We supply power leads to hire machines and pumps on building sites and in wash-down plants. We need the female cable end: a watertight pin and sleeve connector for three phases and earth.

1. Volume is 10,000 a year. It is a middle-priced product: it must last, but it is not a showpiece.
2. Rating: 415 V, 60 A, 50/60 Hz, earth at 6 o'clock, with red as its colour code.
3. It takes IEC 60309-2 63 A plugs. The shroud is 69.5 mm outside and 61.5 mm inside, and enters 67 mm. A key ridge 6 mm wide and 3 mm high sits beside the earth pin. Three 8 mm pins and one 10 mm earth pin stand at 90 degrees on a 36.5 mm circle, and end inside the shroud. The plug's locking ring has two opposite inward lugs, 89 mm apart, which pull about 10.5 mm behind our mouth on a right-hand helix of 7.2 mm lead. Its gasket seals on our mouth.
4. Earth must connect at least 4 mm before the phases. A 12 mm finger must not reach a live part.
5. When unplugged, the opening must close. The closure stays attached, clears the plug, and covers the contacts by itself when let go. One gloved hand locks and frees it, with no more than 50 N at the fingers.
6. It is watertight to IP67, both closed and mated, outdoors, in sun and with rough handling.
7. The same unit goes on 1 inch NPT male conduit fittings or on cords of 17 to 25 mm. Conductors are 8 to 4 AWG. It must bear a pull of 600 N for a minute on the conduit, or 250 N on the cord, with none of it reaching the terminals.
8. When closed, it is at most 290 mm long and 135 mm across, and weighs under 1 kg.
9. An electrician must be able to rewire it with hand tools without removing the contacts.

---

The plug fixes the front and the cable fixes the back, so my freedom lies in how the two are joined and closed. I take 670 N as the conduit proof load and 275 N for the cord, which leaves some margin on the brief. The closure must seal hard and still yield to a glove.

**One pair of ramps for plug and lid**

The closure could be a loose cap on a strap, but that never covers the contacts by itself. A sprung, hinged lid does. It could be held by a latch opposite the hinge, but then the hinge carries half the sealing force, and its 0.25 mm of pin play is half of the 0.5 mm squeeze I want in the gasket. The plug already demands two helical ramps, so I give the lid its own ring with two lugs on the same ramps. A bead on the ring's web presses the lid almost directly over the seal.

The gasket is 3 mm chloroprene of 40 Shore A. The mouth narrows to a land 0.8 mm wide, wider only round the keyway, which sinks 0.5 mm into it, or 17%. I estimate 240 N for this, to be tested. With friction of 0.2, the ring needs 240 N × (0.2 × (46 + 36) + 1.1) mm ≈ 4.2 N m. Across the 115 mm ring that is 37 N at each side of the hand, and twelve ribs give grip. At 46 mm radius the ramps climb only 1.4 degrees, so friction holds the ring. It frees the lid after 73 degrees, where a lug meets the lid's arm.

The ramps sit on a separate nylon collar. Moulded into the housing, their rear faces would be partly hidden behind the screw ears and hinge block, and would need slides that part across the ramps. The collar opens straight along the axis. It snaps 0.75 mm deep into a groove behind the mouth, and a rib on the housing keys it.

The lid spring has 1.3 mm stainless wire and about 12.8 turns, which gives 1.33 N mm per degree. Wound 65 degrees at rest it gives 87 N mm, against an estimated 76 N mm at most from the lid's weight. At 105 degrees open it holds 226 N mm, which is 1,050 MPa in a straight wire and about 1,180 MPa at the inside of the coil. That is high, so its life needs a test.

**The socket and its contacts**

The housing bore tapers from 71.5 mm at the mouth to 70.3 mm at 67 mm deep, so the shroud has 0.8 to 2.0 mm of play. The contact carrier stands inside it on the housing's 3.5 mm floor. A back plate closes on the floor from behind, and one central screw draws the two together and traps the sleeves. The carrier is hollow, with a U-shaped wall round each sleeve, because a solid block 73 mm long would sink and warp in the mould. Both pieces are flame-retardant nylon with 30% glass.

Phase holes are 9 mm, too small for a finger or for the 10 mm earth pin. The phase sleeves start 22.5 mm behind the face. The earth sleeve stands 6 mm further forward.

I considered stamped and rolled contacts, but each would need a separate terminal block and a joint that can heat. At 40,000 sleeves a year, I turn them from free-cutting brass in one piece with the terminal, then plate them with nickel. Two crossed slits make four fingers, closed by a stainless band. The thinnest section behind the tips, under the band on a phase sleeve, is 33.6 mm², so 60 A gives 1.8 A/mm². The 7 mm wire bore lies 1.8 mm off centre, which leaves at least 6.3 mm of thread for the two M6 terminal screws.

**Conduit or cord through one tail**

A taper thread wedges its socket open, which would strain a plastic nut for years. So the 1 inch NPT thread goes into a die-cast aluminium adapter, held by two screws to an octagonal nylon nut on the handle. Each screw takes 335 N at proof load. A cord would fit through the same thread, whose crests are bored to 30.4 mm, but it goes in without the adapter.

One plain grommet for cords of 17 to 25 mm would have to close by 4 mm in radius. On a 30 degree seat that takes 4 / tan 30° = 6.9 mm of nut travel, varying with the cord, while the nut must also seat at one place to set its own seal. Instead, the grommet carries four peel-off rings with bores of 24.5, 21, 17.5 and 14 mm. The last ring left on is stretched by the sheath, and cords of 15 to 28 mm fit. A washer keeps the turning nut from twisting the rubber.

Rubber creeps, so it doesn't carry the pull. Two glass-filled jaws grip the sheath inside the handle, 12.5 to 24.5 mm apart. The larger one pulls against ribs in the handle, while its two legs in the carrier back take twist and push. A small set screw through the nut enters one of twelve notches in the handle, one every 30 degrees, or 0.17 mm of nut travel.

**Making and assembling it**

At 10,000 a year, injection moulds suit all the nylon pieces. The housing and lid need slides for the hinge, the handle needs a long core and four slides, and the nut needs an unscrewing core. The outer pieces use an impact-modified, UV-stabilised grade: red for housing, lid and cap, grey for the rest. The grommet is compression moulded, the gasket die-cut, the bands stamped and curled, the lid spring coiled and the hinge pin cold-headed. Screws, lock washers and three O-rings are bought. Each O-ring has a 2 mm cord in a 1.5 mm gap, a 25% squeeze.

The collar snaps on first and the carrier goes in from the front. The sleeves, with their bands, load from behind, and the back, its screw and the terminal screws follow. The lid gets its gasket and spring, then the hinge pin. The ring goes over the lid, and the cap snaps on to hold it. Then come the housing seal, clamp, handle and four screws, and last the grommet, washer, seal, nut, set screw and adapter.

**Check against the brief**

1. Volume: the processes suit it. Price: not costed. Life: not shown until contacts, ring and lid have been through an endurance test.
2. Earth position and colour: met. Heating and insulation at 415 V and 60 A: to be tested. It is not a switch. It will still be pulled under load, so before release the contacts must pass a breaking test with the trade's usual overload, 1.1 × 415 V = 457 V and 1.25 × 60 A = 75 A.
3. Plug fit: met on sizes, with 0.8 mm of play at the shroud's tightest place.
4. Earth lead: met, 6 mm with pins of equal length. Finger safety: met, 9 mm phase holes.
5. Closure: attached, and opens to 105 degrees. That it clears the plug isn't shown: the open lid has to be checked against the outside of the plug's ring. Finger force is about 37 N, to be tested. Covering by itself is missed: if someone turns the ring while the lid is open, it must be turned back before the lid can shut. The spring's margin of 11 N mm must also beat hinge friction. The lid needs a sprung catch that holds the ring in its freed position until the locking hand presses the lid onto the mouth, as the lid spring has no force to spare for that. Where the catch fits between lid and ring, and how the mouth or collar trips it, has to be worked out.
6. IP67 and rough handling: to be tested. The lid is watertight only with its ring turned home.
7. Conduit thread, cords and conductors: met on sizes, though the conduit thread has only about four full turns. Pulls: to be tested, but by my estimates the one on the conduit is missed as drawn. I estimate 40 MPa in the nut at 670 N. Even 500 N would be 30 MPa, under which nylon creeps badly, so I allow no lasting load yet. With a plug locked on, the pull also runs through the collar's snapped lip and its two ramps, which see about 335 N × 3.7 mm / 30 mm³ = 41 MPa, plus the preload of the plug's gasket. Wet, impact-modified PA6 yields at about 40 MPa, so nut and ramps need thicker sections or a glass-filled grade. The adapter is bonded through metal conduit. On a cord or plastic conduit it is not earthed. On a cord it must therefore come off. On plastic conduit its earthing is missed: it needs a lead that joins the earth wire inside the handle, since a 4 AWG wire nearly fills the sleeve's bore, and room for the lead's two ends has to be worked out.
8. Size: met, 260 mm long and 115 by 120 mm across, hinge included. Mass: met, 860 g.
9. Rewiring: met. With the set screw and nut slackened and four screws out, the handle slides back and every terminal and clamp screw is open from the side.

I haven't yet worked the changes under 5 and 7 into the model that follows. I won't release it until all of them are in and it has passed every test named above, the breaking test under 2 among them.

design.py (build123d, millimetres) builds the pieces and their assembly, and ends with product, the parts list, where each made piece names the folder of its shop programs. Its other words: bodies: what moves as one, the first standing still; joins: how the copies of a body hold; joints: a tree, each at 0 in the pose drawn; after: joints that move first; holds_by: the pair that keeps a setting, or hand, or load; flexible: thin and springy; stops: copies that meet at the end of a range; springs: their two ends; order: each copy with the way it comes from, and how far; show: about six seconds of the product at work; stands: false if it is held, hung or bolted down; comes_out: pulls right out; yearly: how many are made in a year; spec: the ratings, loads, sizes and flows of such a product; turn: leaves its place by turning; tools: tool points with their payload. Part 1 of 2:

FILE: design.py
from math import atan, cos, degrees, radians, sin, sqrt, tan

from build123d import *


# Pieces are built along Z, the connector's axis, with Y up. Sizes named _Z count forward from the joint of housing and handle.
DRAFT = 0.5
SLOPE = tan(radians(DRAFT))
WALL = 3
PLAY = 0.3
BLEND = 0.8

# Socket face: IEC 60309-2, 63 A, 3P+E, earth at 6 o'clock
BORE_R, NOSE_R, PITCH_R = 35.75, 29.9, 36.5 / 2
PHASE_PIN, EARTH_PIN = 8, 10
PHASES, EARTH = (0, 90, 180), 270
CONTACTS = [*((angle, PHASE_PIN) for angle in PHASES), (EARTH, EARTH_PIN)]
KEYWAY_W, KEYWAY_R = 8, 38.9
MOUTH_Z, FACE_Z, PILOT_PIN_Z, FLOOR_Z = 77.5, 76.5, 20.5, 3.5

# Front housing and hinge
BODY_R, NECK_R = 39, 37.9
LAND_R, LAND_W = BORE_R + 0.7, 0.8  # the mouth's sealing land
KEY_RIB_W, KEY_RIB_R = 13, 41  # covers the keyway
SQUARE, SCREW_PITCH, EAR_T = 70, 55.5, 4.5
EAR_R = (SQUARE - SCREW_PITCH) / 2
DOWEL_R, DOWEL_L = 3.9, 7  # screw bosses that enter the handle
PILOT_R, CLEAR_R = 1.55, 2.2
HINGE_Y, HINGE_Z = 55, 48
BLOCK_W, BLOCK_EDGE, CHEEK_R, CHEEK_GAP, ROOF_Z, ROOF_SLANT = 40, 0.8, 7.2, 32, 40, 16.5
PIN_D, PIN_L, PIN_HEAD_D, PIN_HEAD_H = 4, 39, 8, 2
CHEEK_HOLE, KNUCKLE_HOLE = 3.9, 4.25
CORD, GROOVE_W, GROOVE_H = 2, 2.6, 1.5  # O-rings and their grooves
HOUSING_SEAL_D, ADAPTER_SEAL_D, NUT_SEAL_D, STRETCH = 64, 41, 40, 0.6  # each is stretched on its seat and stays there when the joint is opened

# Bayonet; angles count from X toward Y, with the ring locked
COLLAR_Z, COLLAR_L, COLLAR_WAIST, COLLAR_R = 55.5, 16, 12.7, 42.3
COLLAR_LIP, COLLAR_CATCH = 3, 0.8  # the thin neck gives as the lip snaps over its barb
NECK_Z = COLLAR_Z + COLLAR_L - COLLAR_LIP - 0.15
PAD_R, PAD_L = 45, 6  # they end behind the track of a plug's lugs
RAMP_Z, RAMP_R, RAMP_LEAD, RAMP_SPAN, NOTCH_SPAN = 67, 47.5, 7.2, (-66, 38), (16, 29)
LUG_R, LUG_SPAN, LUG_INSET = 44.5, (-30, 0), 0.5
RING_Z, RING_L, RING_BORE_R, RING_R, RIM_R, RIM_L = 63, 24.5, 52.5, 55.5, 57.5, 5
RIBS, RIB_R, BEAD_R, GRIP_END = 12, 6, 56, RING_L - 1.2

# Lid
GASKET_T, GASKET_R, GASKET_BORE_R, SQUEEZE = 3, 42.5, 32.8, 0.5  # 40 Shore A
SEAT_Z = MOUTH_Z + GASKET_T - SQUEEZE
PLATE_R, PLATE_T, SPIGOT_R, HUB_R, HUB_L = 44, 4, 33.5, 29.3, 6
JOURNAL_R, HUB_CATCH, BARB, THRUST = HUB_R + 2.1, 1.2, 0.6, 0.5
KNUCKLE_R, ARM_W, ARM_Y, ARM_T, POCKET_W = 7, 29, 43.2, 3.5, 21.5
ARM_RIBS, ARM_RIB_W = 5, 3.1
CAP_Z, CAP_H, CAP_R, CAP_FLAT_R, CAP_T = SEAT_Z + PLATE_T, 9.5, 52.3, 29, 2.5
CAP_RIM = THRUST + WALL + PLAY
LABEL_W, LABEL_H = 45, 35
OPEN, UNLOCK = 105, 73

# Lid spring, wound open so that its coils don't rub
WIRE_D, COILS, COIL_R, COIL_PITCH, PRELOAD = 1.3, 13, 4.4, 1.5, 65
FOOT_SLANT, FINGER_SLANT = 45, 15
COIL_ANGLE = COILS * 360 - FOOT_SLANT - FINGER_SLANT
COIL_L = COIL_PITCH * COIL_ANGLE / 360

# Sleeves and terminals
PHASE_Z, EARTH_Z, SOCKET_END_Z = 54, 60, 9
PIN_PLAY = 0.2  # the socket clears the plug's pin, so that only the sprung finger tips touch it
FINGER_T, SLIT_W, SLIT_L, MOUTH_CHAMFER, TIP_DROP, TIP_L = 1.5, 1, 30, 0.5, 0.8, 1.5
BARREL_OVER, BARREL_L, BARREL_FLAT, WIRE_BORE, WIRE_DEPTH = 4, 24, 1.5, 7, 18
WIRE_OFFSET = 1.8  # the wire bore lies off centre, which leaves the screws a full diameter of thread
TERMINAL_D, TERMINAL_L, TERMINAL_ZS = 6, 12, (-10.5, -19)
BAND_W, BAND_T, BAND_ANGLE, BAND_SEAT, LIP_L = 12, 0.4, 330, 0.2, 2

# Inner clamp for cords of 15 to 28: its jaws stand 12.5 apart when shut and 24.5 when open
CLAMP_Z, CLAMP_TURN, CLAMP_R, CLAMP_W, CLAMP_PITCH, CLAMP_LIFT = -74, 45, 27, 14, 34, 12
BED_R, SADDLE_BED, STRAP_BED, TOOTH_H = 12.5, 10, 2.5, 1
SADDLE_H, SADDLE_PAD, STRAP_L, STRAP_H, STRAP_PAD = 20, 14, 43, 12, 4
LEG_R, LEG_W, LEG_L, LEG_SOCKET = 23.5, 10, 80.5, 8
LEDGES, LEDGE_R, LEDGE_W = 8, 19, 2.6

# Handle and cable entry
FLANGE_R, FLANGE_L, CONE_R, TAIL_R = 40, 28, 35.3, 25
HANDLE_BORE_R = CONE_R - WALL + FLANGE_L * SLOPE
THREAD_D, THREAD_PITCH, NUT_WALL, NUT_SEAT = 48, 2, 3.8, 14.5
GLAND_R, THROAT_R, CONE_SEAT_Z, SEAT_ANGLE = 20.6, 18, -139, 30
THROAT_Z = CONE_SEAT_Z + (GLAND_R - THROAT_R) / tan(radians(SEAT_ANGLE))
GROMMET_Z, GROMMET_L, GROMMET_BORE_R = -141, 12, 14
PEEL_RINGS, PEEL_STEP, PEEL_L, PEEL_WEB = 4, 1.75, 4.5, 1  # bores 24.5, 21, 17.5 and 14, each stretched by a cord 1 to 4.5 larger
LOCK_NOTCHES, LOCK_R, LOCK_FLANK, LOCK_END_Z = 12, 22.5, 47, -135
NUT_Z, NUT_L, NUT_FLATS, NUT_CORNERS, NUT_HOLE_R, NUT_TURN = -153, 16, 65, 68.5, 18.5, 15
TAIL_Z, SHOULDER_Z = NUT_Z + NUT_WALL + GROOVE_H, NUT_Z + NUT_SEAT  # the nut seats on the shoulder, which sets its seal's squeeze
SET_D, SET_L, SET_PITCH, SET_HEAD_D, SET_HEAD_H, SET_AT = 2.9, 9.5, 1.1, 5.6, 1.8, 9.5  # tapping screw ISO 1481
ADAPTER_T, BOSS_R, BOSS_L, ADAPTER_PITCH, LOCK_WASHER_T = 6, 22.5, 6.5, 59, 0.8
CONDUIT_D, CONDUIT_MINOR, CONDUIT_PITCH, CONDUIT_TAPER = 33.2, 30.4, 25.4 / 11.5, 1 / 16  # 1 in NPT at its mouth, ASME B1.20.1; the crests are bored straight and lower

HINGE = Plane((0, HINGE_Y, HINGE_Z), x_dir=(0, 0, 1), z_dir=(-1, 0, 0))  # x forward, y up
LID_HINGE = Plane((0, HINGE_Y, HINGE_Z - SEAT_Z), x_dir=HINGE.x_dir, z_dir=HINGE.z_dir)
SET_SEAT = Location((0, LOCK_R + 0.1 + SET_L, SET_AT), (-90, 0, 90))
ARM_L, ARM_UNDER, ARM_TOP = SEAT_Z - HINGE_Z, ARM_Y - HINGE_Y, ARM_Y + ARM_T - HINGE_Y
ARM_BELLY = [(0, ARM_UNDER), (ARM_L, ARM_UNDER - ARM_L * SLOPE)]


def revolved(*outline, span=(0, 360)):
    """An outline of (r, z) turned about Z."""
    with BuildPart() as body:
        with BuildSketch(Plane.XZ.rotated((0, 0, span[0]))):
            Polygon(*outline, align=None)
        revolve(axis=Axis.Z, revolution_arc=span[1] - span[0])
    return body.part


def annulus(r0, r1, z0, z1, span=(0, 360)):
    return revolved((r0, z0), (r1, z0), (r1, z1), (r0, z1), span=span)


def post(r, root, tip, draft=DRAFT, rounded=0):
    """A round post, or the core of a hole, that narrows from its root; its tip may be rounded."""
    with BuildPart() as body:
        add(revolved((0, root), (r, root), (r - abs(tip - root) * tan(radians(draft)), tip), (0, tip)))
        if rounded:
            fillet(body.edges().sort_by(Axis.Z)[-1 if tip > root else 0], rounded)
    return body.part


def bar(width, height, root, tip, corner=0, draft=DRAFT):
    """A rectangular post that narrows from its root."""
    with BuildPart() as body:
        with BuildSketch(Plane.XY.offset(root)):
            RectangleRounded(width, height, corner) if corner else Rectangle(width, height)
        extrude(amount=abs(tip - root), taper=draft)
        if tip < root:
            mirror(about=Plane.XY.offset(root), mode=Mode.REPLACE)
    return body.part


def key(width, r, root, tip, corner=0):
    """The keyway, or the rib over it: a strip of a cylinder at 6 o'clock."""
    with BuildPart() as body:
        add(post(r, root, tip))
        with Locations((0, -r)):
            add(bar(width, 20, root, tip), mode=Mode.INTERSECT)
        if corner:
            fillet(body.edges().filter_by_position(Axis.Z, root + 1, tip - 1).sort_by(Axis.Y)[:2], corner)
    return body.part


def ramp(r0, r1, z0, z1, span):
    """A right-hand helical strip that would lie between z0 and z1 at angle 0."""
    rise = RAMP_LEAD / 360
    with BuildPart() as body:
        with BuildLine():
            Helix(RAMP_LEAD, rise * (span[1] - span[0]), r0)
        with BuildSketch(Plane.XZ):
            Polygon((r0, z0), (r1, z0), (r1, z1), (r0 + 0.1, z1), align=None)
        sweep(is_frenet=True)
    return Location((0, 0, rise * span[0]), (0, 0, span[0])) * body.part


def seal_groove(seal_d, z0, z1):
    seat = (seal_d + STRETCH) / 2
    return annulus(seat, seat + GROOVE_W, z0, z1)


def contact(angle):
    """The place of a sleeve; its X points outward."""
    return Rot(0, 0, angle) * Pos(PITCH_R, 0, 0)


def roof(z, depth=0):
    """A point in the hinge's plane, this deep under the sloping roof of the hinge block."""
    return z - HINGE_Z, (CHEEK_R - depth) / cos(radians(ROOF_SLANT)) + (z - HINGE_Z) * tan(radians(ROOF_SLANT))


def between_cheeks(start=0):
    return bar(CHEEK_GAP + 2 * SLOPE * MOUTH_Z, 4 * HINGE_Y, MOUTH_Z, start)


def hinge_block():
    with BuildPart() as block:
        with BuildSketch(HINGE):
            with BuildLine():
                nose = CenterArc((0, 0), CHEEK_R, 0, 90 + ROOF_SLANT)
                Polyline(nose @ 1, roof(0), (-HINGE_Z, -25), (CHEEK_R, -25), nose @ 0)
            make_face()
        extrude(amount=BLOCK_W, both=True)
        add(bar(BLOCK_W, 3 * HINGE_Y, 0, MOUTH_Z), mode=Mode.INTERSECT)
        cheeks = block.faces().sort_by(Axis.X)
        fillet([e for e in cheeks[0].edges() + cheeks[-1].edges() if e.center().Z > 1 and e.center().Y > BODY_R], BLOCK_EDGE)
        with BuildPart(mode=Mode.SUBTRACT):
            with BuildSketch(HINGE):
                Polygon((WALL - HINGE_Z, -25), (10, -25), (10, 10), (ROOF_Z - HINGE_Z, 10), roof(ROOF_Z, 2.5), roof(WALL, 2.5), align=None)
            extrude(amount=BLOCK_W, both=True)
            add(between_cheeks(), mode=Mode.INTERSECT)
    return block.part


def make_front_housing():
    catch, barb = COLLAR_Z + COLLAR_L, NECK_R + COLLAR_CATCH
    with BuildPart() as housing:
        add(revolved((0, 0), (BODY_R, 0), (BODY_R - NECK_Z * SLOPE, NECK_Z), (NECK_R, NECK_Z), (NECK_R, catch),
                     (barb, catch), (barb, catch + 1), (LAND_R + LAND_W, MOUTH_Z), (0, MOUTH_Z)))
        add(key(KEY_RIB_W, KEY_RIB_R, 0, MOUTH_Z, BLEND))
        add(bar(SQUARE, SQUARE, 0, EAR_T, EAR_R))
        add(bar(SQUARE - 2, SQUARE - 2, EAR_T, EAR_T + 5.8, EAR_R - 1, draft=45))
        add(hinge_block())
        with Locations(HINGE):
            Cylinder(CHEEK_HOLE / 2, BLOCK_W, mode=Mode.SUBTRACT)
        # Socket, with a lead-in that leaves a narrow sealing land
        add(post(BORE_R, MOUTH_Z, FLOOR_Z, rounded=BLEND), mode=Mode.SUBTRACT)
        add(post(LAND_R, MOUTH_Z, MOUTH_Z - 1, draft=45), mode=Mode.SUBTRACT)
        add(key(KEYWAY_W, KEYWAY_R, MOUTH_Z, FLOOR_Z), mode=Mode.SUBTRACT)
        # Floor that the carrier is clamped to
        for angle, pin in CONTACTS:
            with Locations(contact(angle)):
                add(post(pin / 2 + BARREL_OVER + 2.5, 0, FLOOR_Z), mode=Mode.SUBTRACT)
        add(post(CLEAR_R, 0, FLOOR_Z), mode=Mode.SUBTRACT)
        # Spigot, seal groove and screw bosses toward the handle
        add(annulus(NOSE_R + PLAY, (HOUSING_SEAL_D + STRETCH) / 2, -2.5, 0))
        add(seal_groove(HOUSING_SEAL_D, 0, GROOVE_H), mode=Mode.SUBTRACT)
        with GridLocations(SCREW_PITCH, SCREW_PITCH, 2, 2):
            add(post(DOWEL_R, 0, -DOWEL_L, draft=2))
            add(post(PILOT_R, -DOWEL_L, EAR_T + 2), mode=Mode.SUBTRACT)
        for side in (-9, 9):
            with PolarLocations(BODY_R - 0.6, 4, start_angle=45 + side):
                add(post(1.6, 0, EAR_T, draft=4), mode=Mode.SUBTRACT)  # coring of the ears
        with Locations((0, SQUARE / 2 - 1.5)), GridLocations((BLOCK_W + CHEEK_GAP) / 2, 0, 2, 1):
            add(post(1.3, 0, EAR_T, draft=4), mode=Mode.SUBTRACT)  # coring under the cheeks
    return housing.part


def lock_notches():
    """Notches across the thread for the set screw's point; they run out just ahead of the nut."""
    deep_to = NUT_Z + SET_AT + SET_D / 2
    with BuildPart() as notches:
        with BuildSketch(Plane.XY.offset(TAIL_Z)), PolarLocations(LOCK_R, LOCK_NOTCHES, start_angle=NUT_TURN):
            Trapezoid(0.6 + 2 * WALL * tan(radians(LOCK_FLANK)), WALL, 90 - LOCK_FLANK, rotation=90, align=(Align.CENTER, Align.MAX))
        extrude(amount=LOCK_END_Z - TAIL_Z)
        add(revolved((0, deep_to), (LOCK_R, deep_to), (LOCK_R + WALL, LOCK_END_Z), (0, LOCK_END_Z)), mode=Mode.SUBTRACT)
    return notches.part


def make_handle():
    ledge = THROAT_Z + 0.8
    with BuildPart() as handle:
        add(post(FLANGE_R, 0, -FLANGE_L))
        add(bar(SQUARE, SQUARE, 0, -FLANGE_L, EAR_R))
        add(revolved((0, -FLANGE_L), (CONE_R, -FLANGE_L), (TAIL_R, SHOULDER_Z), (THREAD_D / 2, SHOULDER_Z), (THREAD_D / 2, TAIL_Z), (0, TAIL_Z)))
        fillet(handle.edges().filter_by_position(Axis.Z, -FLANGE_L - 0.01, -FLANGE_L + 0.01), 1.2)
        # The flange is cored between its two walls
        with BuildPart(mode=Mode.SUBTRACT):
            add(post(FLANGE_R - 2, 0, WALL - FLANGE_L))
            add(bar(SQUARE - 4, SQUARE - 4, 0, WALL - FLANGE_L, EAR_R - 2))
            add(post(HANDLE_BORE_R + 2.3, -FLANGE_L, 0), mode=Mode.SUBTRACT)
            with GridLocations(SCREW_PITCH, SCREW_PITCH, 2, 2):
                add(bar(12, 12, -FLANGE_L, 0, 2), mode=Mode.SUBTRACT)
        with BuildPart(mode=Mode.SUBTRACT):
            add(revolved((0, 0), (HANDLE_BORE_R, 0), (CONE_R - WALL, -FLANGE_L), (TAIL_R - 2.4, ledge), (THROAT_R, ledge),
                         (THROAT_R, THROAT_Z), (GLAND_R, CONE_SEAT_Z), (GLAND_R + 0.1, TAIL_Z), (0, TAIL_Z)))
            with PolarLocations(LEDGE_R + 5, LEDGES):
                add(bar(10, LEDGE_W, ledge, CLAMP_Z - CLAMP_W / 2), mode=Mode.SUBTRACT)  # ribs take the cord's pull from the clamp
        add(lock_notches(), mode=Mode.SUBTRACT)
        with GridLocations(SCREW_PITCH, SCREW_PITCH, 2, 2):
            add(post(DOWEL_R + 0.2, 0, 4 - FLANGE_L, draft=2), mode=Mode.SUBTRACT)
            add(post(CLEAR_R, 4 - FLANGE_L, -FLANGE_L), mode=Mode.SUBTRACT)
            add(post(5, -FLANGE_L - 20, -FLANGE_L, draft=1), mode=Mode.SUBTRACT)  # scallop for the screw's head
    return handle.part


def collar_pads(r, length):
    """Strips that bridge the collar's keyway and stop the lid's heels"""
    return [key(KEY_RIB_W + 8, r, 0, length), Rot(0, 0, 180) * key(ARM_W, r, 0, length)]


def make_bayonet_collar():
    flank = RAMP_Z - COLLAR_Z
    with BuildPart() as collar:
        add(post(COLLAR_R, COLLAR_WAIST, 0, draft=1))
        add(post(COLLAR_R, COLLAR_WAIST, COLLAR_L, draft=1))
        add(collar_pads(PAD_R, PAD_L) + collar_pads(COLLAR_R + 0.6, COLLAR_L))
        with Locations((0, ARM_Y + 4.3)):
            add(bar(ARM_W + 1, 10, COLLAR_L, 0), mode=Mode.SUBTRACT)  # room for the lid's arm
        with PolarLocations(0, 2):
            add(ramp(COLLAR_R - 1, RAMP_R, flank, flank + WALL, RAMP_SPAN))
            add(annulus(RAMP_R - 1.8, RAMP_R + 1, 0, COLLAR_L, NOTCH_SPAN), mode=Mode.SUBTRACT)
        add(post(NECK_R + COLLAR_CATCH + 0.1, 0, COLLAR_L - COLLAR_LIP, draft=1), mode=Mode.SUBTRACT)
        add(post(NECK_R + 0.05, COLLAR_L - COLLAR_LIP, COLLAR_L), mode=Mode.SUBTRACT)
        add(key(KEY_RIB_W - 0.5, KEY_RIB_R - 0.3, 0, COLLAR_L, BLEND), mode=Mode.SUBTRACT)
    return collar.part


def lug_window():
    # Room in front of a lug, through which the mould forms its flank
    return revolved((LUG_R - 0.5, 0), (RING_BORE_R + 0.02, 0), (RING_BORE_R + 0.25, RING_L), (LUG_R - 2, RING_L), span=LUG_SPAN)


def make_locking_ring():
    flank = RAMP_Z - RING_Z
    with BuildPart() as lug:
        add(ramp(LUG_R, RING_BORE_R + 1, flank - 5, flank, LUG_SPAN))
        chamfer(lug.faces().sort_by(Axis.Y)[0].edges().sort_by(Axis.Z)[-1], 1)  # lead-in
        split(bisect_by=Plane.XY.offset(LUG_INSET))
        split(bisect_by=Plane.YZ.rotated((0, 0, -UNLOCK)).offset(ARM_W / 2 - 0.1))  # lands flat on the lid's arm
    with BuildPart() as ring:
        add(revolved((0, 0), (RIM_R, 0), (RIM_R, RIM_L), (RING_R, RIM_L), (RING_R, GRIP_END - 2), (BEAD_R, GRIP_END - 2),
                     (BEAD_R, GRIP_END), (CAP_R + 1.6, GRIP_END), (CAP_R + 1.5, RING_L), (0, RING_L)))
        circles = ring.edges().filter_by(GeomType.CIRCLE).group_by(Axis.Z)
        fillet([level.sort_by(SortBy.RADIUS)[-1] for level in (circles[0], circles[1], circles[3])], 1.2)
        with PolarLocations(RIM_R - RIB_R - 0.1, RIBS, start_angle=180 / RIBS):
            add(post(RIB_R, RIM_L - 2, GRIP_END, rounded=1))
        add(post(RING_BORE_R, 0, RING_L - WALL, rounded=BLEND), mode=Mode.SUBTRACT)
        fillet(ring.edges().group_by(Axis.Z)[0].sort_by(SortBy.RADIUS)[0], 1.2)
        add(post(JOURNAL_R + PLAY, RING_L - WALL, RING_L), mode=Mode.SUBTRACT)
        add(annulus(BORE_R - 1, BORE_R + 1, RING_L - WALL - THRUST, RING_L - WALL))  # this bead presses the lid shut, right over the seal
        with PolarLocations(0, 2):
            add(lug_window(), mode=Mode.SUBTRACT)
            add(lug.part)
    return ring.part


def spring_pocket():
    # The hollow of the knuckle and the window for the spring's finger
    with BuildPart() as pocket:
        with BuildSketch(LID_HINGE):
            with BuildLine():
                crown = CenterArc((0, 0), COIL_R + WIRE_D / 2 + PLAY, 25, 65)
                Polyline(crown @ 1, (-20, crown.radius + PLAY), (-20, ARM_UNDER - 1), (8, ARM_UNDER - 1), (8, ARM_TOP), crown @ 0)
            make_face()
        extrude(amount=ARM_W, both=True)
        add(bar(POCKET_W + PLAY, 3 * HINGE_Y, -ARM_L - 20, 0), mode=Mode.INTERSECT)
        with Locations((-COIL_L / 2, ARM_Y + ARM_T + 1.9)):
            add(bar(WIRE_D + 2 * PLAY, 4, -ARM_L, 11 - ARM_L))
    return pocket.part


def make_lid():
    stop = COLLAR_Z - HINGE_Z
    heel = [Vector(p).rotate(Axis.Z, -OPEN) for p in ((-2, -5), (stop - 3, -15.7), (stop, -15.7), (stop, -11))]
    with BuildPart() as lid:
        with BuildSketch(LID_HINGE):
            Circle(KNUCKLE_R)
            Polygon((0, 0), *ARM_BELLY, (ARM_L, -20), (ARM_L + PLATE_T, -20), (ARM_L + PLATE_T, ARM_TOP - 0.25), (11, ARM_TOP),
                    Vector(KNUCKLE_R, 0).rotate(Axis.Z, 24), align=None)
            Polygon(*heel, ARM_BELLY[0], (0, 0), align=None)  # meets the collar when the lid is open
        extrude(amount=ARM_W, both=True)
        with BuildPart(mode=Mode.INTERSECT):
            add(bar(ARM_W, 3 * HINGE_Y, -ARM_L, PLATE_T))
            add(bar(ARM_W, 3 * HINGE_Y, -ARM_L, -2 * ARM_L))
        with Locations(LID_HINGE):
            Cylinder(4, CHEEK_GAP + 0.2)
            Cylinder(KNUCKLE_HOLE / 2, BLOCK_W, mode=Mode.SUBTRACT)
        with BuildPart():  # ribs, on which the ring's rim bears when the open lid is forced
            with Locations((0, ARM_Y + 6)), GridLocations(2 * ARM_RIB_W, 0, ARM_RIBS, 1):
                add(bar(ARM_RIB_W, 10, KNUCKLE_R - ARM_L, PLATE_T))
            add(post(RING_BORE_R - 0.9, KNUCKLE_R - ARM_L, PLATE_T), mode=Mode.INTERSECT)
        add(spring_pocket(), mode=Mode.SUBTRACT)
        # Sealing plate, with the gasket's beaded spigot behind and the cap's barbed hub in front
        add(post(PLATE_R, 0, PLATE_T))
        add(post(SPIGOT_R - 2, 0, PLATE_T - WALL, draft=45), mode=Mode.SUBTRACT)
        add(revolved((SPIGOT_R - 2, 0), (SPIGOT_R + 0.3, 0), (SPIGOT_R, -GASKET_T), (SPIGOT_R + 0.25, -GASKET_T - 0.5),
                     (SPIGOT_R - 0.6, -4.5), (SPIGOT_R - 1.8, -4.5)))
        with Locations((0, 0, PLATE_T)):
            add(revolved((HUB_R - 1.8, 0), (HUB_R, 0), (HUB_R, HUB_CATCH), (HUB_R + BARB, HUB_CATCH + BARB / 2), (HUB_R - 0.1, HUB_L), (HUB_R - 1.7, HUB_L)))
    return lid.part


def make_lid_cap():
    under = CAP_H - CAP_T
    with BuildPart() as cap:
        with BuildSketch(Plane.XZ) as section:
            with BuildLine():
                Polyline((CAP_FLAT_R, CAP_H), (0, CAP_H), (0, under), (CAP_FLAT_R, under))
                dome = TangentArc((CAP_FLAT_R, CAP_H), (CAP_R, CAP_RIM + 2), tangent=(1, 0))
                inside = TangentArc((CAP_FLAT_R, under), (CAP_R - 2, CAP_RIM), tangent=(1, 0))
                Polyline(dome @ 1, (CAP_R, CAP_RIM), inside @ 1)
            make_face()
            fillet(section.vertices().group_by(Axis.X)[-1].sort_by(Axis.Y)[-1], 1)
        revolve(axis=Axis.Z)
        # The skirt snaps over the lid's hub and is the ring's journal
        add(revolved((HUB_R + 0.5, PLAY), (JOURNAL_R - 0.1, PLAY), (JOURNAL_R, under + 1), (HUB_R + BARB, under + 1),
                     (HUB_R + BARB + 0.1, HUB_CATCH + BARB / 2), (HUB_R + 0.1, HUB_CATCH), (HUB_R + 0.1, HUB_CATCH - 0.4)))
        with BuildSketch(Plane.XY.offset(CAP_H)):
            RectangleRounded(LABEL_W, LABEL_H, 2.5)
            offset(amount=-1.4, mode=Mode.SUBTRACT)
        extrude(amount=0.7)
        fillet(cap.edges().group_by(Axis.Z)[-1], 0.5)
    return cap.part


def make_lid_gasket():
    with BuildPart() as gasket:
        with BuildSketch():
            Circle(GASKET_R)
            Circle(GASKET_BORE_R, mode=Mode.SUBTRACT)
        extrude(amount=GASKET_T)
    return gasket.part


def make_hinge_pin():
    with BuildPart() as pin:
        with BuildSketch(Plane.XZ):
            with BuildLine():
                dome = TangentArc((0, PIN_HEAD_H), (PIN_HEAD_D / 2, 0.8), tangent=(1, 0))
                Polyline(dome @ 1, (PIN_HEAD_D / 2, 0), (PIN_D / 2, 0), (PIN_D / 2, 0.8 - PIN_L), (PIN_D / 2 - 0.3, -PIN_L), (0, -PIN_L), dome @ 0)
            make_face()
        revolve(axis=Axis.Z)
    return pin.part


def spring_leg(angle, heading, z, rest_y):
    """Root and tip of a leg that leaves the coil at this angle and ends on a face at height rest_y."""
    root, way = Vector(COIL_R, 0, z).rotate(Axis.Z, angle), Vector(1, 0).rotate(Axis.Z, heading)
    return root, root + way * ((rest_y - HINGE_Y + WIRE_D / 2 * abs(way.X) - root.Y) / way.Y)


FOOT = spring_leg(270 + FOOT_SLANT, 180 + FOOT_SLANT, -COIL_L / 2, sqrt((BODY_R - ROOF_Z * SLOPE) ** 2 - COIL_L**2 / 4))
FINGER = spring_leg(270 - FINGER_SLANT, -FINGER_SLANT, COIL_L / 2, ARM_Y + ARM_T)


def make_lid_spring():
    # The foot stands on the housing and the finger presses the lid's arm down
    coil = Edge.make_helix(COIL_PITCH, COIL_L, COIL_R, (0, 0, -COIL_L / 2)).rotate(Axis.Z, 270 + FOOT_SLANT)
    turns = [coil.trim(k / COILS, (k + 1) / COILS) for k in range(COILS)]
    foot, finger = Edge.make_line(FOOT[1], coil @ 0), Edge.make_line(coil @ 1, FINGER[1])
    with BuildPart() as spring:
        with BuildSketch(Plane(foot @ 0, z_dir=foot % 0)):
            Circle(WIRE_D / 2)
        sweep(path=Wire([foot, *turns, finger]), clean=False)
    return spring.part


def make_contact_carrier():
    # One screw draws carrier and back together on the housing's floor and traps the sleeves
    ceiling = FACE_Z - WALL
    with BuildPart() as carrier:
        add(post(NOSE_R, FLOOR_Z, FACE_Z, rounded=1.5))
        for angle, pin in CONTACTS:
            with Locations(contact(angle)):
                add(annulus(pin / 2, pin / 2 + BARREL_OVER + 0.2, 0, FLOOR_Z, (75, 285)))  # enters the back and takes the sleeve's shoulder
        # The hollow, less a U-shaped wall round each sleeve, the centre tube and the ribs
        with BuildPart(mode=Mode.SUBTRACT):
            add(post(NOSE_R, FLOOR_Z, ceiling))
            add(post(5.2, ceiling, FLOOR_Z), mode=Mode.SUBTRACT)
            with PolarLocations(0, 2, angular_range=180):
                add(bar(2 * PITCH_R, 2.5, ceiling, FLOOR_Z), mode=Mode.SUBTRACT)
            for angle, pin in CONTACTS:
                inner, outer = neck_radius(pin) + 1, pin / 2 + BARREL_OVER + 0.9
                with Locations(contact(angle) * Pos(10, 0, 0)):
                    add(bar(20 + 2 * outer, 2 * outer, ceiling, FLOOR_Z, outer - 0.2), mode=Mode.SUBTRACT)
                    add(bar(20 + 2 * inner, 2 * inner, 0, ceiling, inner - 0.2))
                with Locations(contact(angle) * Pos(inner + 4.4, 0, 0)):
                    add(bar(10, 2.5, ceiling, FLOOR_Z), mode=Mode.SUBTRACT)
            add(post(NOSE_R - 2.3, 0, ceiling, rounded=BLEND), mode=Mode.INTERSECT)
        for angle, pin in CONTACTS:
            with Locations(contact(angle) * Pos(0, 0, FACE_Z)):
                CounterSinkHole(pin / 2 + 0.5, pin / 2 + 1.5, WALL, 90)
        add(post(3.5, FACE_Z, PILOT_PIN_Z, rounded=BLEND), mode=Mode.SUBTRACT)  # room for a plug's pilot pin
        add(post(PILOT_R, FLOOR_Z, FLOOR_Z + 15), mode=Mode.SUBTRACT)
    return carrier.part


def barrel_room(pin):
    """Its flat keys the sleeve, with the screws toward their window."""
    barrel, floor = pin / 2 + BARREL_OVER, -BARREL_L - PLAY
    with BuildPart() as room:
        add(post(barrel + 0.45, FLOOR_Z, floor))
        with Locations((0, 2 * barrel - BARREL_FLAT + 0.2)):
            add(bar(2 * barrel, 2 * barrel, floor, -WALL), mode=Mode.SUBTRACT)
    return room.part


def make_carrier_back():
    # A flange with an insulating cup round each terminal
    end = -BARREL_L - WALL
    with BuildPart() as back:
        add(post(NOSE_R, 0, -WALL))
        with PolarLocations(LEG_R, 2, start_angle=CLAMP_TURN):  # sockets for the clamp's legs
            add(bar(WALL + 4, LEG_W + 4, 0, -LEG_SOCKET, 1))
            add(bar(WALL + 0.5, LEG_W + 0.5, -LEG_SOCKET, 0), mode=Mode.SUBTRACT)
        for angle, pin in CONTACTS:
            cup = pin / 2 + BARREL_OVER + 2.3
            with Locations(contact(angle)):
                add(post(cup, 0, FLOOR_Z - PLAY))
                add(post(cup, 0, end))
                add(barrel_room(pin), mode=Mode.SUBTRACT)
                with Locations((-WIRE_OFFSET, 0)):
                    add(post(WIRE_BORE / 2 + 1.3, end, -BARREL_L, draft=20), mode=Mode.SUBTRACT)  # funnel for the conductor
                with Locations((cup, 0)):
                    add(bar(8, TERMINAL_D + 1.2, end, -WALL - 2), mode=Mode.SUBTRACT)  # window for the terminal screws
        add(post(CLEAR_R, -WALL, 0), mode=Mode.SUBTRACT)
    return back.part


def drilled(d, depth):
    """A blind hole with a 60 degree lead-in and the drill's point."""
    return revolved((0, 0), (d / 2 + MOUTH_CHAMFER, 0), (d / 2, -MOUTH_CHAMFER * sqrt(3)), (d / 2, -depth), (0, -depth - 0.3 * d))


def neck_radius(pin):
    return (pin + PIN_PLAY) / 2 + FINGER_T


def sleeve(pin, mouth):
    """A slotted socket for this pin; the shoulder of its terminal barrel is at z = 0."""
    r, barrel, lip = neck_radius(pin), pin / 2 + BARREL_OVER, mouth - LIP_L
    with BuildPart() as body:
        add(revolved((0, -BARREL_L), (barrel, -BARREL_L), (barrel, 0), (r, 0), (r, mouth - TIP_L), (r - TIP_DROP, mouth), (0, mouth)))
        split(bisect_by=Plane.XZ.offset(BARREL_FLAT - barrel))
        add(annulus(r - BAND_SEAT, barrel, lip - BAND_W - PLAY, lip), mode=Mode.SUBTRACT)
        with Locations((0, 0, mouth)):
            add(drilled(pin + PIN_PLAY, mouth - SOCKET_END_Z), mode=Mode.SUBTRACT)
        with Locations(Plane((-WIRE_OFFSET, 0, -BARREL_L), z_dir=(0, 0, -1))):
            add(drilled(WIRE_BORE, WIRE_DEPTH), mode=Mode.SUBTRACT)
        with Locations((0, 0, mouth)), PolarLocations(0, 2, angular_range=180):
            Box(2 * barrel, SLIT_W, 2 * SLIT_L, mode=Mode.SUBTRACT)
        with Locations(*[Plane((0, 0, z), z_dir=(1, 0, 0)) for z in TERMINAL_ZS]):
            add(post(TERMINAL_D / 2, -WIRE_OFFSET, barrel + 1, draft=0), mode=Mode.SUBTRACT)
    return body.part


def make_phase_sleeve():
    return sleeve(PHASE_PIN, PHASE_Z)


def make_earth_sleeve():
    return sleeve(EARTH_PIN, EARTH_Z)


def band_radius(pin):
    # The spring band sits in a groove and closes the sleeve's four fingers on the plug's pin
    return neck_radius(pin) - BAND_SEAT


def band_preload(pin):
    """Degrees by which the free band is curled tighter than it sits: each finger presses the pin with about 16 N."""
    return 3 * pin


def make_phase_spring():
    return annulus(band_radius(PHASE_PIN), band_radius(PHASE_PIN) + BAND_T, 0, BAND_W, (0, BAND_ANGLE))


def make_earth_spring():
    return annulus(band_radius(EARTH_PIN), band_radius(EARTH_PIN) + BAND_T, 0, BAND_W, (0, BAND_ANGLE))


def cord_bed(depth):
    """The cord's room in a jaw, which leaves a blunt tooth on each cheek."""
    edge, root = CLAMP_W / 2, BED_R + TOOTH_H
    half = [(0, edge), (root, edge), (BED_R, edge - 1), (BED_R, edge - 2), (root, edge - 3.5)]
    return Plane.XZ.shift_origin((0, 0, depth - BED_R)) * revolved(*half, *((r, -z) for r, z in reversed(half)))


def jaw(length, height, bed, pad, hole_r, lift=0):
    """Two cheeks and a pad for each screw; the cord runs along Y, and the jaws meet at z = 0."""
    with BuildPart() as body:
        add(bar(length, CLAMP_W, 0, height))
        with Locations((0, 0, -lift)):
            Cylinder(CLAMP_R, 2 * CLAMP_W, rotation=(90, 0, 0), mode=Mode.INTERSECT)
        add(cord_bed(bed), mode=Mode.SUBTRACT)
        add(bar(2 * length, CLAMP_W - 2 * WALL, height, pad), mode=Mode.SUBTRACT)
        add(bar(CLAMP_PITCH - 8.5, CLAMP_W - 2 * WALL, height, 0), mode=Mode.SUBTRACT)
        with GridLocations(CLAMP_PITCH, 0, 2, 1):
            add(post(hole_r, 0, pad), mode=Mode.SUBTRACT)
    return body.part


def make_clamp_saddle():
    # The legs stand in the carrier back and take the cord's twist and push
    with BuildPart() as saddle:
        add(jaw(2 * LEG_R + WALL, SADDLE_H, SADDLE_BED, SADDLE_PAD, PILOT_R))
        with Locations((0, (LEG_L - CLAMP_W) / 2)), GridLocations(2 * LEG_R, 0, 2, 1):
            add(bar(WALL, LEG_L, 0, LEG_W / 2))
            add(bar(WALL, LEG_L, 0, -LEG_W / 2))
        with GridLocations(CLAMP_PITCH + 8.5 + 10, 0, 2, 1):
            add(bar(10, CLAMP_W - 2 * WALL, SADDLE_H, WALL), mode=Mode.SUBTRACT)
    return saddle.part


def make_clamp_strap():
    return jaw(STRAP_L, STRAP_H, STRAP_BED, STRAP_PAD, CLEAR_R, CLAMP_LIFT)


def grommet_bore():
    with BuildPart() as bore:
        add(post(GROMMET_BORE_R, 0, GROMMET_L, draft=0))
        for k in range(PEEL_RINGS):
            r = GROMMET_BORE_R - k * PEEL_STEP
            with Locations((0, 0, GROMMET_L + k * PEEL_L)):
                add(revolved((0, 0), (r, 0), (r - PEEL_STEP, PEEL_L / 2), (r - PEEL_STEP, PEEL_L), (0, PEEL_L)))
    return bore.part


def make_grommet():
    # Drawn free: the nut presses its cone 1.4 into the handle's seat
    # Rings are peeled off its nose until the last one is a tight fit on the cord
    start, end = CONE_SEAT_Z - GROMMET_Z + 1.4, THROAT_Z - GROMMET_Z + 1.4
    with BuildPart() as grommet:
        add(revolved((0, 0), (GLAND_R, 0), (GLAND_R, start), (THROAT_R, end), (THROAT_R - 0.5, GROMMET_L), (0, GROMMET_L)))
        for k in range(PEEL_RINGS):
            add(post(GROMMET_BORE_R - k * PEEL_STEP + PEEL_WEB, GROMMET_L, GROMMET_L + (k + 1) * PEEL_L, draft=0))
        add(grommet_bore(), mode=Mode.SUBTRACT)
    return grommet.part


def make_support_washer():
    length = GROMMET_Z - NUT_Z - NUT_WALL
    with BuildPart() as washer:
        add(post(GLAND_R - 0.1, 0, length, draft=1))
        add(post(NUT_HOLE_R, 0, length, draft=1), mode=Mode.SUBTRACT)
        with PolarLocations(NUT_HOLE_R + 0.1, 48):
            add(post(0.7, length - 1, length, draft=0))  # teeth grip the rubber while the nut slides on the washer's back
    return washer.part


def octagon(length, draft, bevel):
    """The outline of nut and adapter, with blunted corners on the axes and a bevel at the far end."""
    with BuildPart() as body:
        with BuildSketch():
            RegularPolygon(NUT_FLATS / 2, 8, major_radius=False)
            RegularPolygon(NUT_CORNERS / 2, 8, major_radius=False, rotation=22.5, mode=Mode.INTERSECT)
        extrude(amount=length, taper=draft)
        chamfer(body.edges().group_by(Axis.Z)[-1], bevel)
    return body.part


def octagon_coring(depth, draft):
    # Pockets in the faces where nut and adapter meet, between the bosses of the screws
    with BuildPart() as coring:
        with BuildSketch():
            RegularPolygon(NUT_FLATS / 2 - 2.4, 8, major_radius=False)
        extrude(amount=depth, taper=draft)
        add(post(THREAD_D / 2 + WALL, depth, 0, draft), mode=Mode.SUBTRACT)
        with GridLocations(ADAPTER_PITCH, 0, 2, 1):
            add(bar(12, 8, depth, 0, draft=draft), mode=Mode.SUBTRACT)
        fillet(coring.edges().group_by(Axis.Z)[-1], 0.6)
    return coring.part


def set_screw_hole():
    """Pilot hole and counterbore; the screw's head seats with its point in a notch of the handle."""
    pilot, head = 0.4 * SET_D, SET_HEAD_D / 2 + 0.4
    return SET_SEAT * revolved((0, -SET_L), (pilot - 0.1, -SET_L), (pilot, 0), (head, 0), (head, 40), (0, 40))


def make_compression_nut():
    with BuildPart() as nut:
        add(octagon(NUT_L, DRAFT, 1))
        with BuildPart(mode=Mode.SUBTRACT):
            add(octagon_coring(NUT_L - WALL, 1))
            with PolarLocations(ADAPTER_PITCH / 2, 8):
                add(bar(12, WALL + 0.5, NUT_L, 0, draft=1), mode=Mode.SUBTRACT)  # ribs
            with Locations((0, ADAPTER_PITCH / 2)):
                add(bar(SET_HEAD_D + 3, 12, NUT_L, SET_AT - 4.2, draft=1), mode=Mode.SUBTRACT)  # boss of the set screw
        add(revolved((0, 0), (NUT_HOLE_R, 0), (NUT_HOLE_R + 0.1, NUT_WALL), (THREAD_D / 2, NUT_WALL), (THREAD_D / 2, NUT_SEAT),
                     (TAIL_R + 0.5, NUT_SEAT), (TAIL_R + 0.6, NUT_L), (0, NUT_L)), mode=Mode.SUBTRACT)
        with GridLocations(ADAPTER_PITCH, 0, 2, 1):
            add(post(1.45, NUT_L, 0), mode=Mode.SUBTRACT)
        add(set_screw_hole(), mode=Mode.SUBTRACT)
    return nut.part


def thread_lead_in(z, inward):
    # A cast countersink to the root of the conduit thread
    return post(CONDUIT_D / 2 + 0.2, z, z + inward * WALL, draft=45)


def make_conduit_adapter(bore=CONDUIT_D, bore_draft=degrees(atan(CONDUIT_TAPER / 2))):
    """Its face on the nut is z = 0, and its boss points along +Z. A 3/4 in fitting takes a stock reducing bush."""
    mouth = ADAPTER_T + BOSS_L
    with BuildPart() as adapter:
        add(octagon(ADAPTER_T, 2, 0.3))
        add(post(BOSS_R, ADAPTER_T, mouth, draft=2))
        fillet(adapter.edges().filter_by(GeomType.CIRCLE), 0.5)
        add(octagon_coring(2.5, 6), mode=Mode.SUBTRACT)
        add(seal_groove(ADAPTER_SEAL_D, 0, GROOVE_H), mode=Mode.SUBTRACT)
        add(post(bore / 2, mouth, 0, bore_draft), mode=Mode.SUBTRACT)
        add([thread_lead_in(mouth, -1), thread_lead_in(0, 1)], mode=Mode.SUBTRACT)
        with GridLocations(ADAPTER_PITCH, 0, 2, 1):
            add(post(2.3, 0, ADAPTER_T, draft=3.5), mode=Mode.SUBTRACT)
    return adapter.part


def tapping_shank(d, length):
    return revolved((0, -length), (0.1 * d, -length), (d / 2, 0.8 * d - length), (d / 2, 0), (0, 0))


def make_tapping_screw(d, length):
    with BuildPart() as screw:
        add(tapping_shank(d, length))
        add(post(0.95 * d, 0, 0.8 * d, draft=0))
        fillet(screw.edges().sort_by(Axis.Z)[-1], 0.4 * d)
        with PolarLocations(0, 2, angular_range=180):
            add(bar(1.1 * d, 0.3 * d, 0.8 * d, 0.35 * d, draft=10), mode=Mode.SUBTRACT)
    return screw.part


def make_terminal_screw():
    with BuildPart() as screw:
        add(post(TERMINAL_D / 2, 0, -TERMINAL_L, draft=0))
        chamfer(screw.edges().sort_by(Axis.Z)[0], 0.6)
        with BuildSketch():
            RegularPolygon(TERMINAL_D / 4, 6, major_radius=False)
        extrude(amount=-TERMINAL_D / 2, mode=Mode.SUBTRACT)
    return screw.part


def make_set_screw():
    with BuildPart() as screw:
        add(tapping_shank(SET_D, SET_L))
        add(post(SET_HEAD_D / 2, 0, SET_HEAD_H, draft=0))
        fillet(screw.edges().sort_by(Axis.Z)[-1], 0.9)
        with Locations((0, 0, SET_HEAD_H)):
            Box(SET_HEAD_D + 1, 0.8, 1.6, mode=Mode.SUBTRACT)
    return screw.part


def make_lock_washer():
    return annulus(1.8, 3.35, 0, LOCK_WASHER_T, (5, 355))


def make_o_ring(bore):
    with BuildPart() as ring:
        Torus((bore + CORD) / 2, CORD / 2)
    return ring.part

AXIS = Plane((0, 0, RIM_R), x_dir=(0, 1, 0), z_dir=(1, 0, 0)).location
PIVOT = AXIS * HINGE.location
NUT = AXIS * Location((0, 0, NUT_Z), (0, 0, NUT_TURN))
REARWARD = Rot(0, 180, 0)
ADAPTER = NUT * REARWARD
CLAMP = AXIS * Rot(0, 0, CLAMP_TURN) * Plane((0, 0, CLAMP_Z), x_dir=(-1, 0, 0), z_dir=(0, 1, 0)).location
CLAMP_SCREWS = [CLAMP * Pos(side * CLAMP_PITCH / 2, 0, STRAP_PAD) for side in (-1, 1)]

if __name__ == "__main__":
    phase_sleeve, phase_spring, terminal_screw = make_phase_sleeve(), make_phase_spring(), make_terminal_screw()
    housing_screw, adapter_screw, lock_washer = make_tapping_screw(3.9, 32), make_tapping_screw(3.5, 19), make_lock_washer()
    ears, corners = GridLocations(SCREW_PITCH, SCREW_PITCH, 2, 2).locations, GridLocations(ADAPTER_PITCH, 0, 2, 1).locations
    band = Location((0, 0, -LIP_L - BAND_W - PLAY / 2), (0, 0, 180 - BAND_ANGLE / 2))
    terminals = [contact(angle) * Location((TERMINAL_L - WIRE_OFFSET, 0, z), (0, 90, 0)) for angle, _ in CONTACTS for z in TERMINAL_ZS]
    assembly = Compound(children=[
        AXIS * make_front_housing(),  # Front housing-1
        AXIS * Pos(0, 0, COLLAR_Z) * make_bayonet_collar(),  # Bayonet collar-1
        AXIS * make_contact_carrier(),  # Contact carrier-1
        AXIS * make_carrier_back(),  # Carrier back-1
        AXIS * Pos(0, 0, -WALL) * REARWARD * make_tapping_screw(3.9, 19),  # Carrier screw-1
        *[AXIS * contact(angle) * phase_sleeve for angle in PHASES],  # Phase sleeve
        AXIS * contact(EARTH) * make_earth_sleeve(),  # Earth sleeve-1
        *[AXIS * contact(angle) * Pos(0, 0, PHASE_Z) * band * phase_spring for angle in PHASES],  # Phase spring
        AXIS * contact(EARTH) * Pos(0, 0, EARTH_Z) * band * make_earth_spring(),  # Earth spring-1
        *[AXIS * place * terminal_screw for place in terminals],  # Terminal screw
        CLAMP * Rot(0, 180, 0) * make_clamp_saddle(),  # Clamp saddle-1
        CLAMP * make_clamp_strap(),  # Clamp strap-1
        *[place * make_tapping_screw(3.9, 25) for place in CLAMP_SCREWS],  # Clamp screw
        AXIS * Pos(0, 0, SEAT_Z) * make_lid(),  # Lid-1
        AXIS * Pos(0, 0, SEAT_Z - GASKET_T) * make_lid_gasket(),  # Lid gasket-1
        AXIS * Pos(0, 0, RING_Z) * make_locking_ring(),  # Locking ring-1
        AXIS * Pos(0, 0, CAP_Z) * make_lid_cap(),  # Lid cap-1
        PIVOT * make_lid_spring(),  # Lid spring-1
        PIVOT * Pos(0, 0, BLOCK_W / 2 - (HINGE_Z - PIN_HEAD_D / 2) * SLOPE) * make_hinge_pin(),  # Hinge pin-1
        AXIS * Pos(0, 0, GROOVE_H / 2) * make_o_ring(HOUSING_SEAL_D),  # Housing seal-1
        AXIS * make_handle(),  # Handle-1
        *[AXIS * ear * Pos(0, 0, -FLANGE_L) * REARWARD * housing_screw for ear in ears],  # Housing screw
        AXIS * Pos(0, 0, GROMMET_Z) * make_grommet(),  # Grommet-1
        NUT * Pos(0, 0, NUT_WALL) * make_support_washer(),  # Support washer-1
        NUT * Pos(0, 0, NUT_WALL + GROOVE_H / 2) * make_o_ring(NUT_SEAL_D),  # Nut seal-1
        NUT * make_compression_nut(),  # Compression nut-1
        NUT * SET_SEAT * make_set_screw(),  # Set screw-1
        ADAPTER * Pos(0, 0, GROOVE_H / 2) * make_o_ring(ADAPTER_SEAL_D),  # Adapter seal-1
        ADAPTER * make_conduit_adapter(),  # Conduit adapter-1
        *[ADAPTER * corner * Pos(0, 0, ADAPTER_T) * lock_washer for corner in corners],  # Lock washer
        *[ADAPTER * corner * Pos(0, 0, ADAPTER_T + LOCK_WASHER_T) * adapter_screw for corner in corners],  # Adapter screw
    ])

RED, GREY, PALE = "#d8282a plastic", "#4b5053 plastic", "#b9bcbd plastic"
FRONT, REAR = [1, 0, 0], [-1, 0, 0]
SET_WAY = [0, -sin(radians(NUT_TURN)), cos(radians(NUT_TURN))]
CLAMP_WAY, CLAMP_LEAD = [0, -sin(radians(CLAMP_TURN)), cos(radians(CLAMP_TURN))], 1.755
CLAMP_OPEN = {f"clamp screw {k}": 360 * CLAMP_LIFT / CLAMP_LEAD for k in (1, 2)}
SLEEVES = ["Phase sleeve-1", "Phase sleeve-2", "Phase sleeve-3", "Earth sleeve-1"]
BANDS = [name.replace("sleeve", "spring") for name in SLEEVES]
HANDLE_THREAD = {"male": True, "d": THREAD_D, "pitch": THREAD_PITCH, "from": [0, 0, TAIL_Z], "to": [0, 0, SHOULDER_Z]}
NUT_THREAD = {"male": False, "d": THREAD_D, "pitch": THREAD_PITCH, "from": [0, 0, NUT_SEAT], "to": [0, 0, NUT_WALL]}

product = {
    "name": "Watertight pin and sleeve connector, 60 A, 3P+E",
    "yearly": 10000,
    "pieces": {
        # The outer nylon pieces are of an impact-modified, UV-stabilised grade
        "Front housing": {"folder": "front_housing", "material": "PA6 V0", "finish": RED},
        "Bayonet collar": {"folder": "bayonet_collar", "material": "PA6", "finish": GREY},
        "Handle": {"folder": "handle", "material": "PA6 V0", "finish": GREY, "threads": [HANDLE_THREAD]},
        "Lid": {"folder": "lid", "material": "PA6 V0", "finish": RED},
        "Lid cap": {"folder": "lid_cap", "material": "PA6", "finish": RED},
        "Locking ring": {"folder": "locking_ring", "material": "PA6", "finish": GREY},
        "Lid gasket": {"folder": "lid_gasket", "material": "rubber CR", "finish": "black rubber"},
        "Lid spring": {"folder": "lid_spring", "material": "stainless spring steel 301", "finish": "stainless steel"},
        "Hinge pin": {"folder": "hinge_pin", "material": "stainless steel 304", "finish": "stainless steel"},
        "Contact carrier": {"folder": "contact_carrier", "material": "PA6-GF30 V0", "finish": PALE},
        "Carrier back": {"folder": "carrier_back", "material": "PA6-GF30 V0", "finish": PALE},
        "Phase sleeve": {"folder": "phase_sleeve", "material": "brass C360", "finish": "nickel"},
        "Earth sleeve": {"folder": "earth_sleeve", "material": "brass C360", "finish": "nickel"},
        "Phase spring": {"folder": "phase_spring", "material": "stainless spring steel 301", "finish": "stainless steel", "flexible": True},
        "Earth spring": {"folder": "earth_spring", "material": "stainless spring steel 301", "finish": "stainless steel", "flexible": True},
        "Clamp saddle": {"folder": "clamp_saddle", "material": "PA6-GF30 V0", "finish": PALE},
        "Clamp strap": {"folder": "clamp_strap", "material": "PA6-GF30 V0", "finish": PALE},
        "Grommet": {"folder": "grommet", "material": "rubber CR", "finish": "black rubber"},
        "Support washer": {"folder": "support_washer", "material": "PA6", "finish": GREY},
        "Compression nut": {"folder": "compression_nut", "material": "PA6", "finish": GREY, "threads": [NUT_THREAD]},
        # The adapter is bonded through its metal conduit, which is left out; a cord keeps its sheath from here to the clamp
        "Conduit adapter": {"folder": "conduit_adapter", "material": "aluminium A380", "finish": "aluminium"},
        "Housing screw": {"bought": "TAPPING 3.9x32", "material": "stainless steel 304", "finish": "stainless steel"},
        "Carrier screw": {"bought": "TAPPING 3.9x19", "material": "stainless steel 304", "finish": "stainless steel"},
        "Clamp screw": {"bought": "TAPPING 3.9x25", "material": "stainless steel 304", "finish": "stainless steel"},
        "Adapter screw": {"bought": "TAPPING 3.5x19", "material": "stainless steel 304", "finish": "stainless steel"},
        "Lock washer": {"bought": "split lock washer DIN 127 B 3.5", "material": "stainless steel 304", "finish": "stainless steel", "grams": 0.15},
        "Terminal screw": {"bought": "ISO4026 M6x12", "finish": "nickel"},
        "Set screw": {"bought": "slotted pan head tapping screw ISO 1481 ST2.9x9.5", "material": "stainless steel 304", "finish": "stainless steel", "grams": 0.7,
                      "threads": [{"male": True, "d": SET_D, "pitch": -SET_PITCH, "from": [0, 0, 0], "to": [0, 0, -SET_L]}]},
        "Housing seal": {"bought": "ORING 64x2", "material": "rubber CR"},
        "Nut seal": {"bought": "ORING 40x2", "material": "rubber CR"},
        "Adapter seal": {"bought": "ORING 41x2", "material": "rubber CR"},
    },
    "bodies": {
        "housing": ["Front housing-1"],
        "lid": ["Lid-1", "Lid gasket-1", "Lid cap-1"],
        "ring": ["Locking ring-1"],
        "nut": ["Compression nut-1", "Conduit adapter-1", "Adapter seal-1", "Lock washer-1", "Lock washer-2", "Adapter screw-1", "Adapter screw-2"],
        "nut lock": ["Set screw-1"],
        "strap": ["Clamp strap-1"],
        "clamp screw 1": ["Clamp screw-1"],
        "clamp screw 2": ["Clamp screw-2"],
    },
    "joins": [
        ["Bayonet collar-1", "Front housing-1", "snap"],
        ["Hinge pin-1", "Front housing-1", "press"],  # the knurl under its head is rolled but drawn plain
        ["Lid gasket-1", "Lid-1", "press"],  # it is stretched over the spigot and lies behind its bead
        ["Lid cap-1", "Lid-1", "snap"],
        *[[*pair, "snap"] for pair in zip(BANDS, SLEEVES)],  # the fingers are drawn straight; the band closes each by 0.1 on a pin and by 0.35 when empty
    ],
    "joints": [
        {"name": "lid", "type": "hinge", "on": "housing", "moves": "lid", "at": list(PIVOT.position), "axis": [0, -1, 0], "range": [0, OPEN], "after": {"ring": UNLOCK}},
        # On its ramps the ring also draws the lid in; 0 is no hard stop, but where the gasket's squeeze ends the turn
        {"name": "ring", "type": "hinge", "on": "lid", "moves": "ring", "at": [CAP_Z, 0, RIM_R], "axis": FRONT, "range": [0, UNLOCK],
         "holds_by": ["Locking ring-1", "Bayonet collar-1"]},
        {"name": "nut", "type": "screw", "on": "housing", "moves": "nut", "at": list(NUT.position), "axis": REAR, "pitch": THREAD_PITCH, "range": [0, 5 * 360],
         "comes_out": True, "after": {"nut lock": 720}, "holds_by": ["Set screw-1", "Handle-1"]},
        {"name": "nut lock", "type": "screw", "on": "nut", "moves": "nut lock", "at": list((NUT * SET_SEAT).position), "axis": SET_WAY, "pitch": SET_PITCH,
         "range": [0, 8 * 360], "comes_out": True},
        {"name": "clamp", "type": "slide", "on": "housing", "moves": "strap", "at": list(CLAMP.position), "axis": CLAMP_WAY, "range": [0, CLAMP_LIFT],
         "after": CLAMP_OPEN, "holds_by": ["Clamp screw-1", "Clamp strap-1"]},
        *[{"name": name, "type": "screw", "on": "housing", "moves": name, "at": list(place.position), "axis": CLAMP_WAY, "pitch": CLAMP_LEAD, "range": [0, turn]}
          for (name, turn), place in zip(CLAMP_OPEN.items(), CLAMP_SCREWS)],
    ],
    "stops": [
        {"joint": "lid", "at": OPEN, "between": ["Lid-1", "Bayonet collar-1"]},
        {"joint": "ring", "at": UNLOCK, "between": ["Locking ring-1", "Lid-1"]},
        {"joint": "nut", "at": 0, "between": ["Compression nut-1", "Handle-1"]},
        {"joint": "nut lock", "at": 0, "between": ["Set screw-1", "Compression nut-1"]},
        {"joint": "clamp", "at": 0, "between": ["Clamp strap-1", "Clamp saddle-1"]},
        {"joint": "clamp", "at": CLAMP_LIFT, "between": ["Clamp strap-1", "Clamp screw-1"]},
    ],
    "springs": [{"copy": "Lid spring-1", "from": ["housing", list((PIVOT * Pos(FOOT[1])).position)], "to": ["lid", list((PIVOT * Pos(FINGER[1])).position)]}],
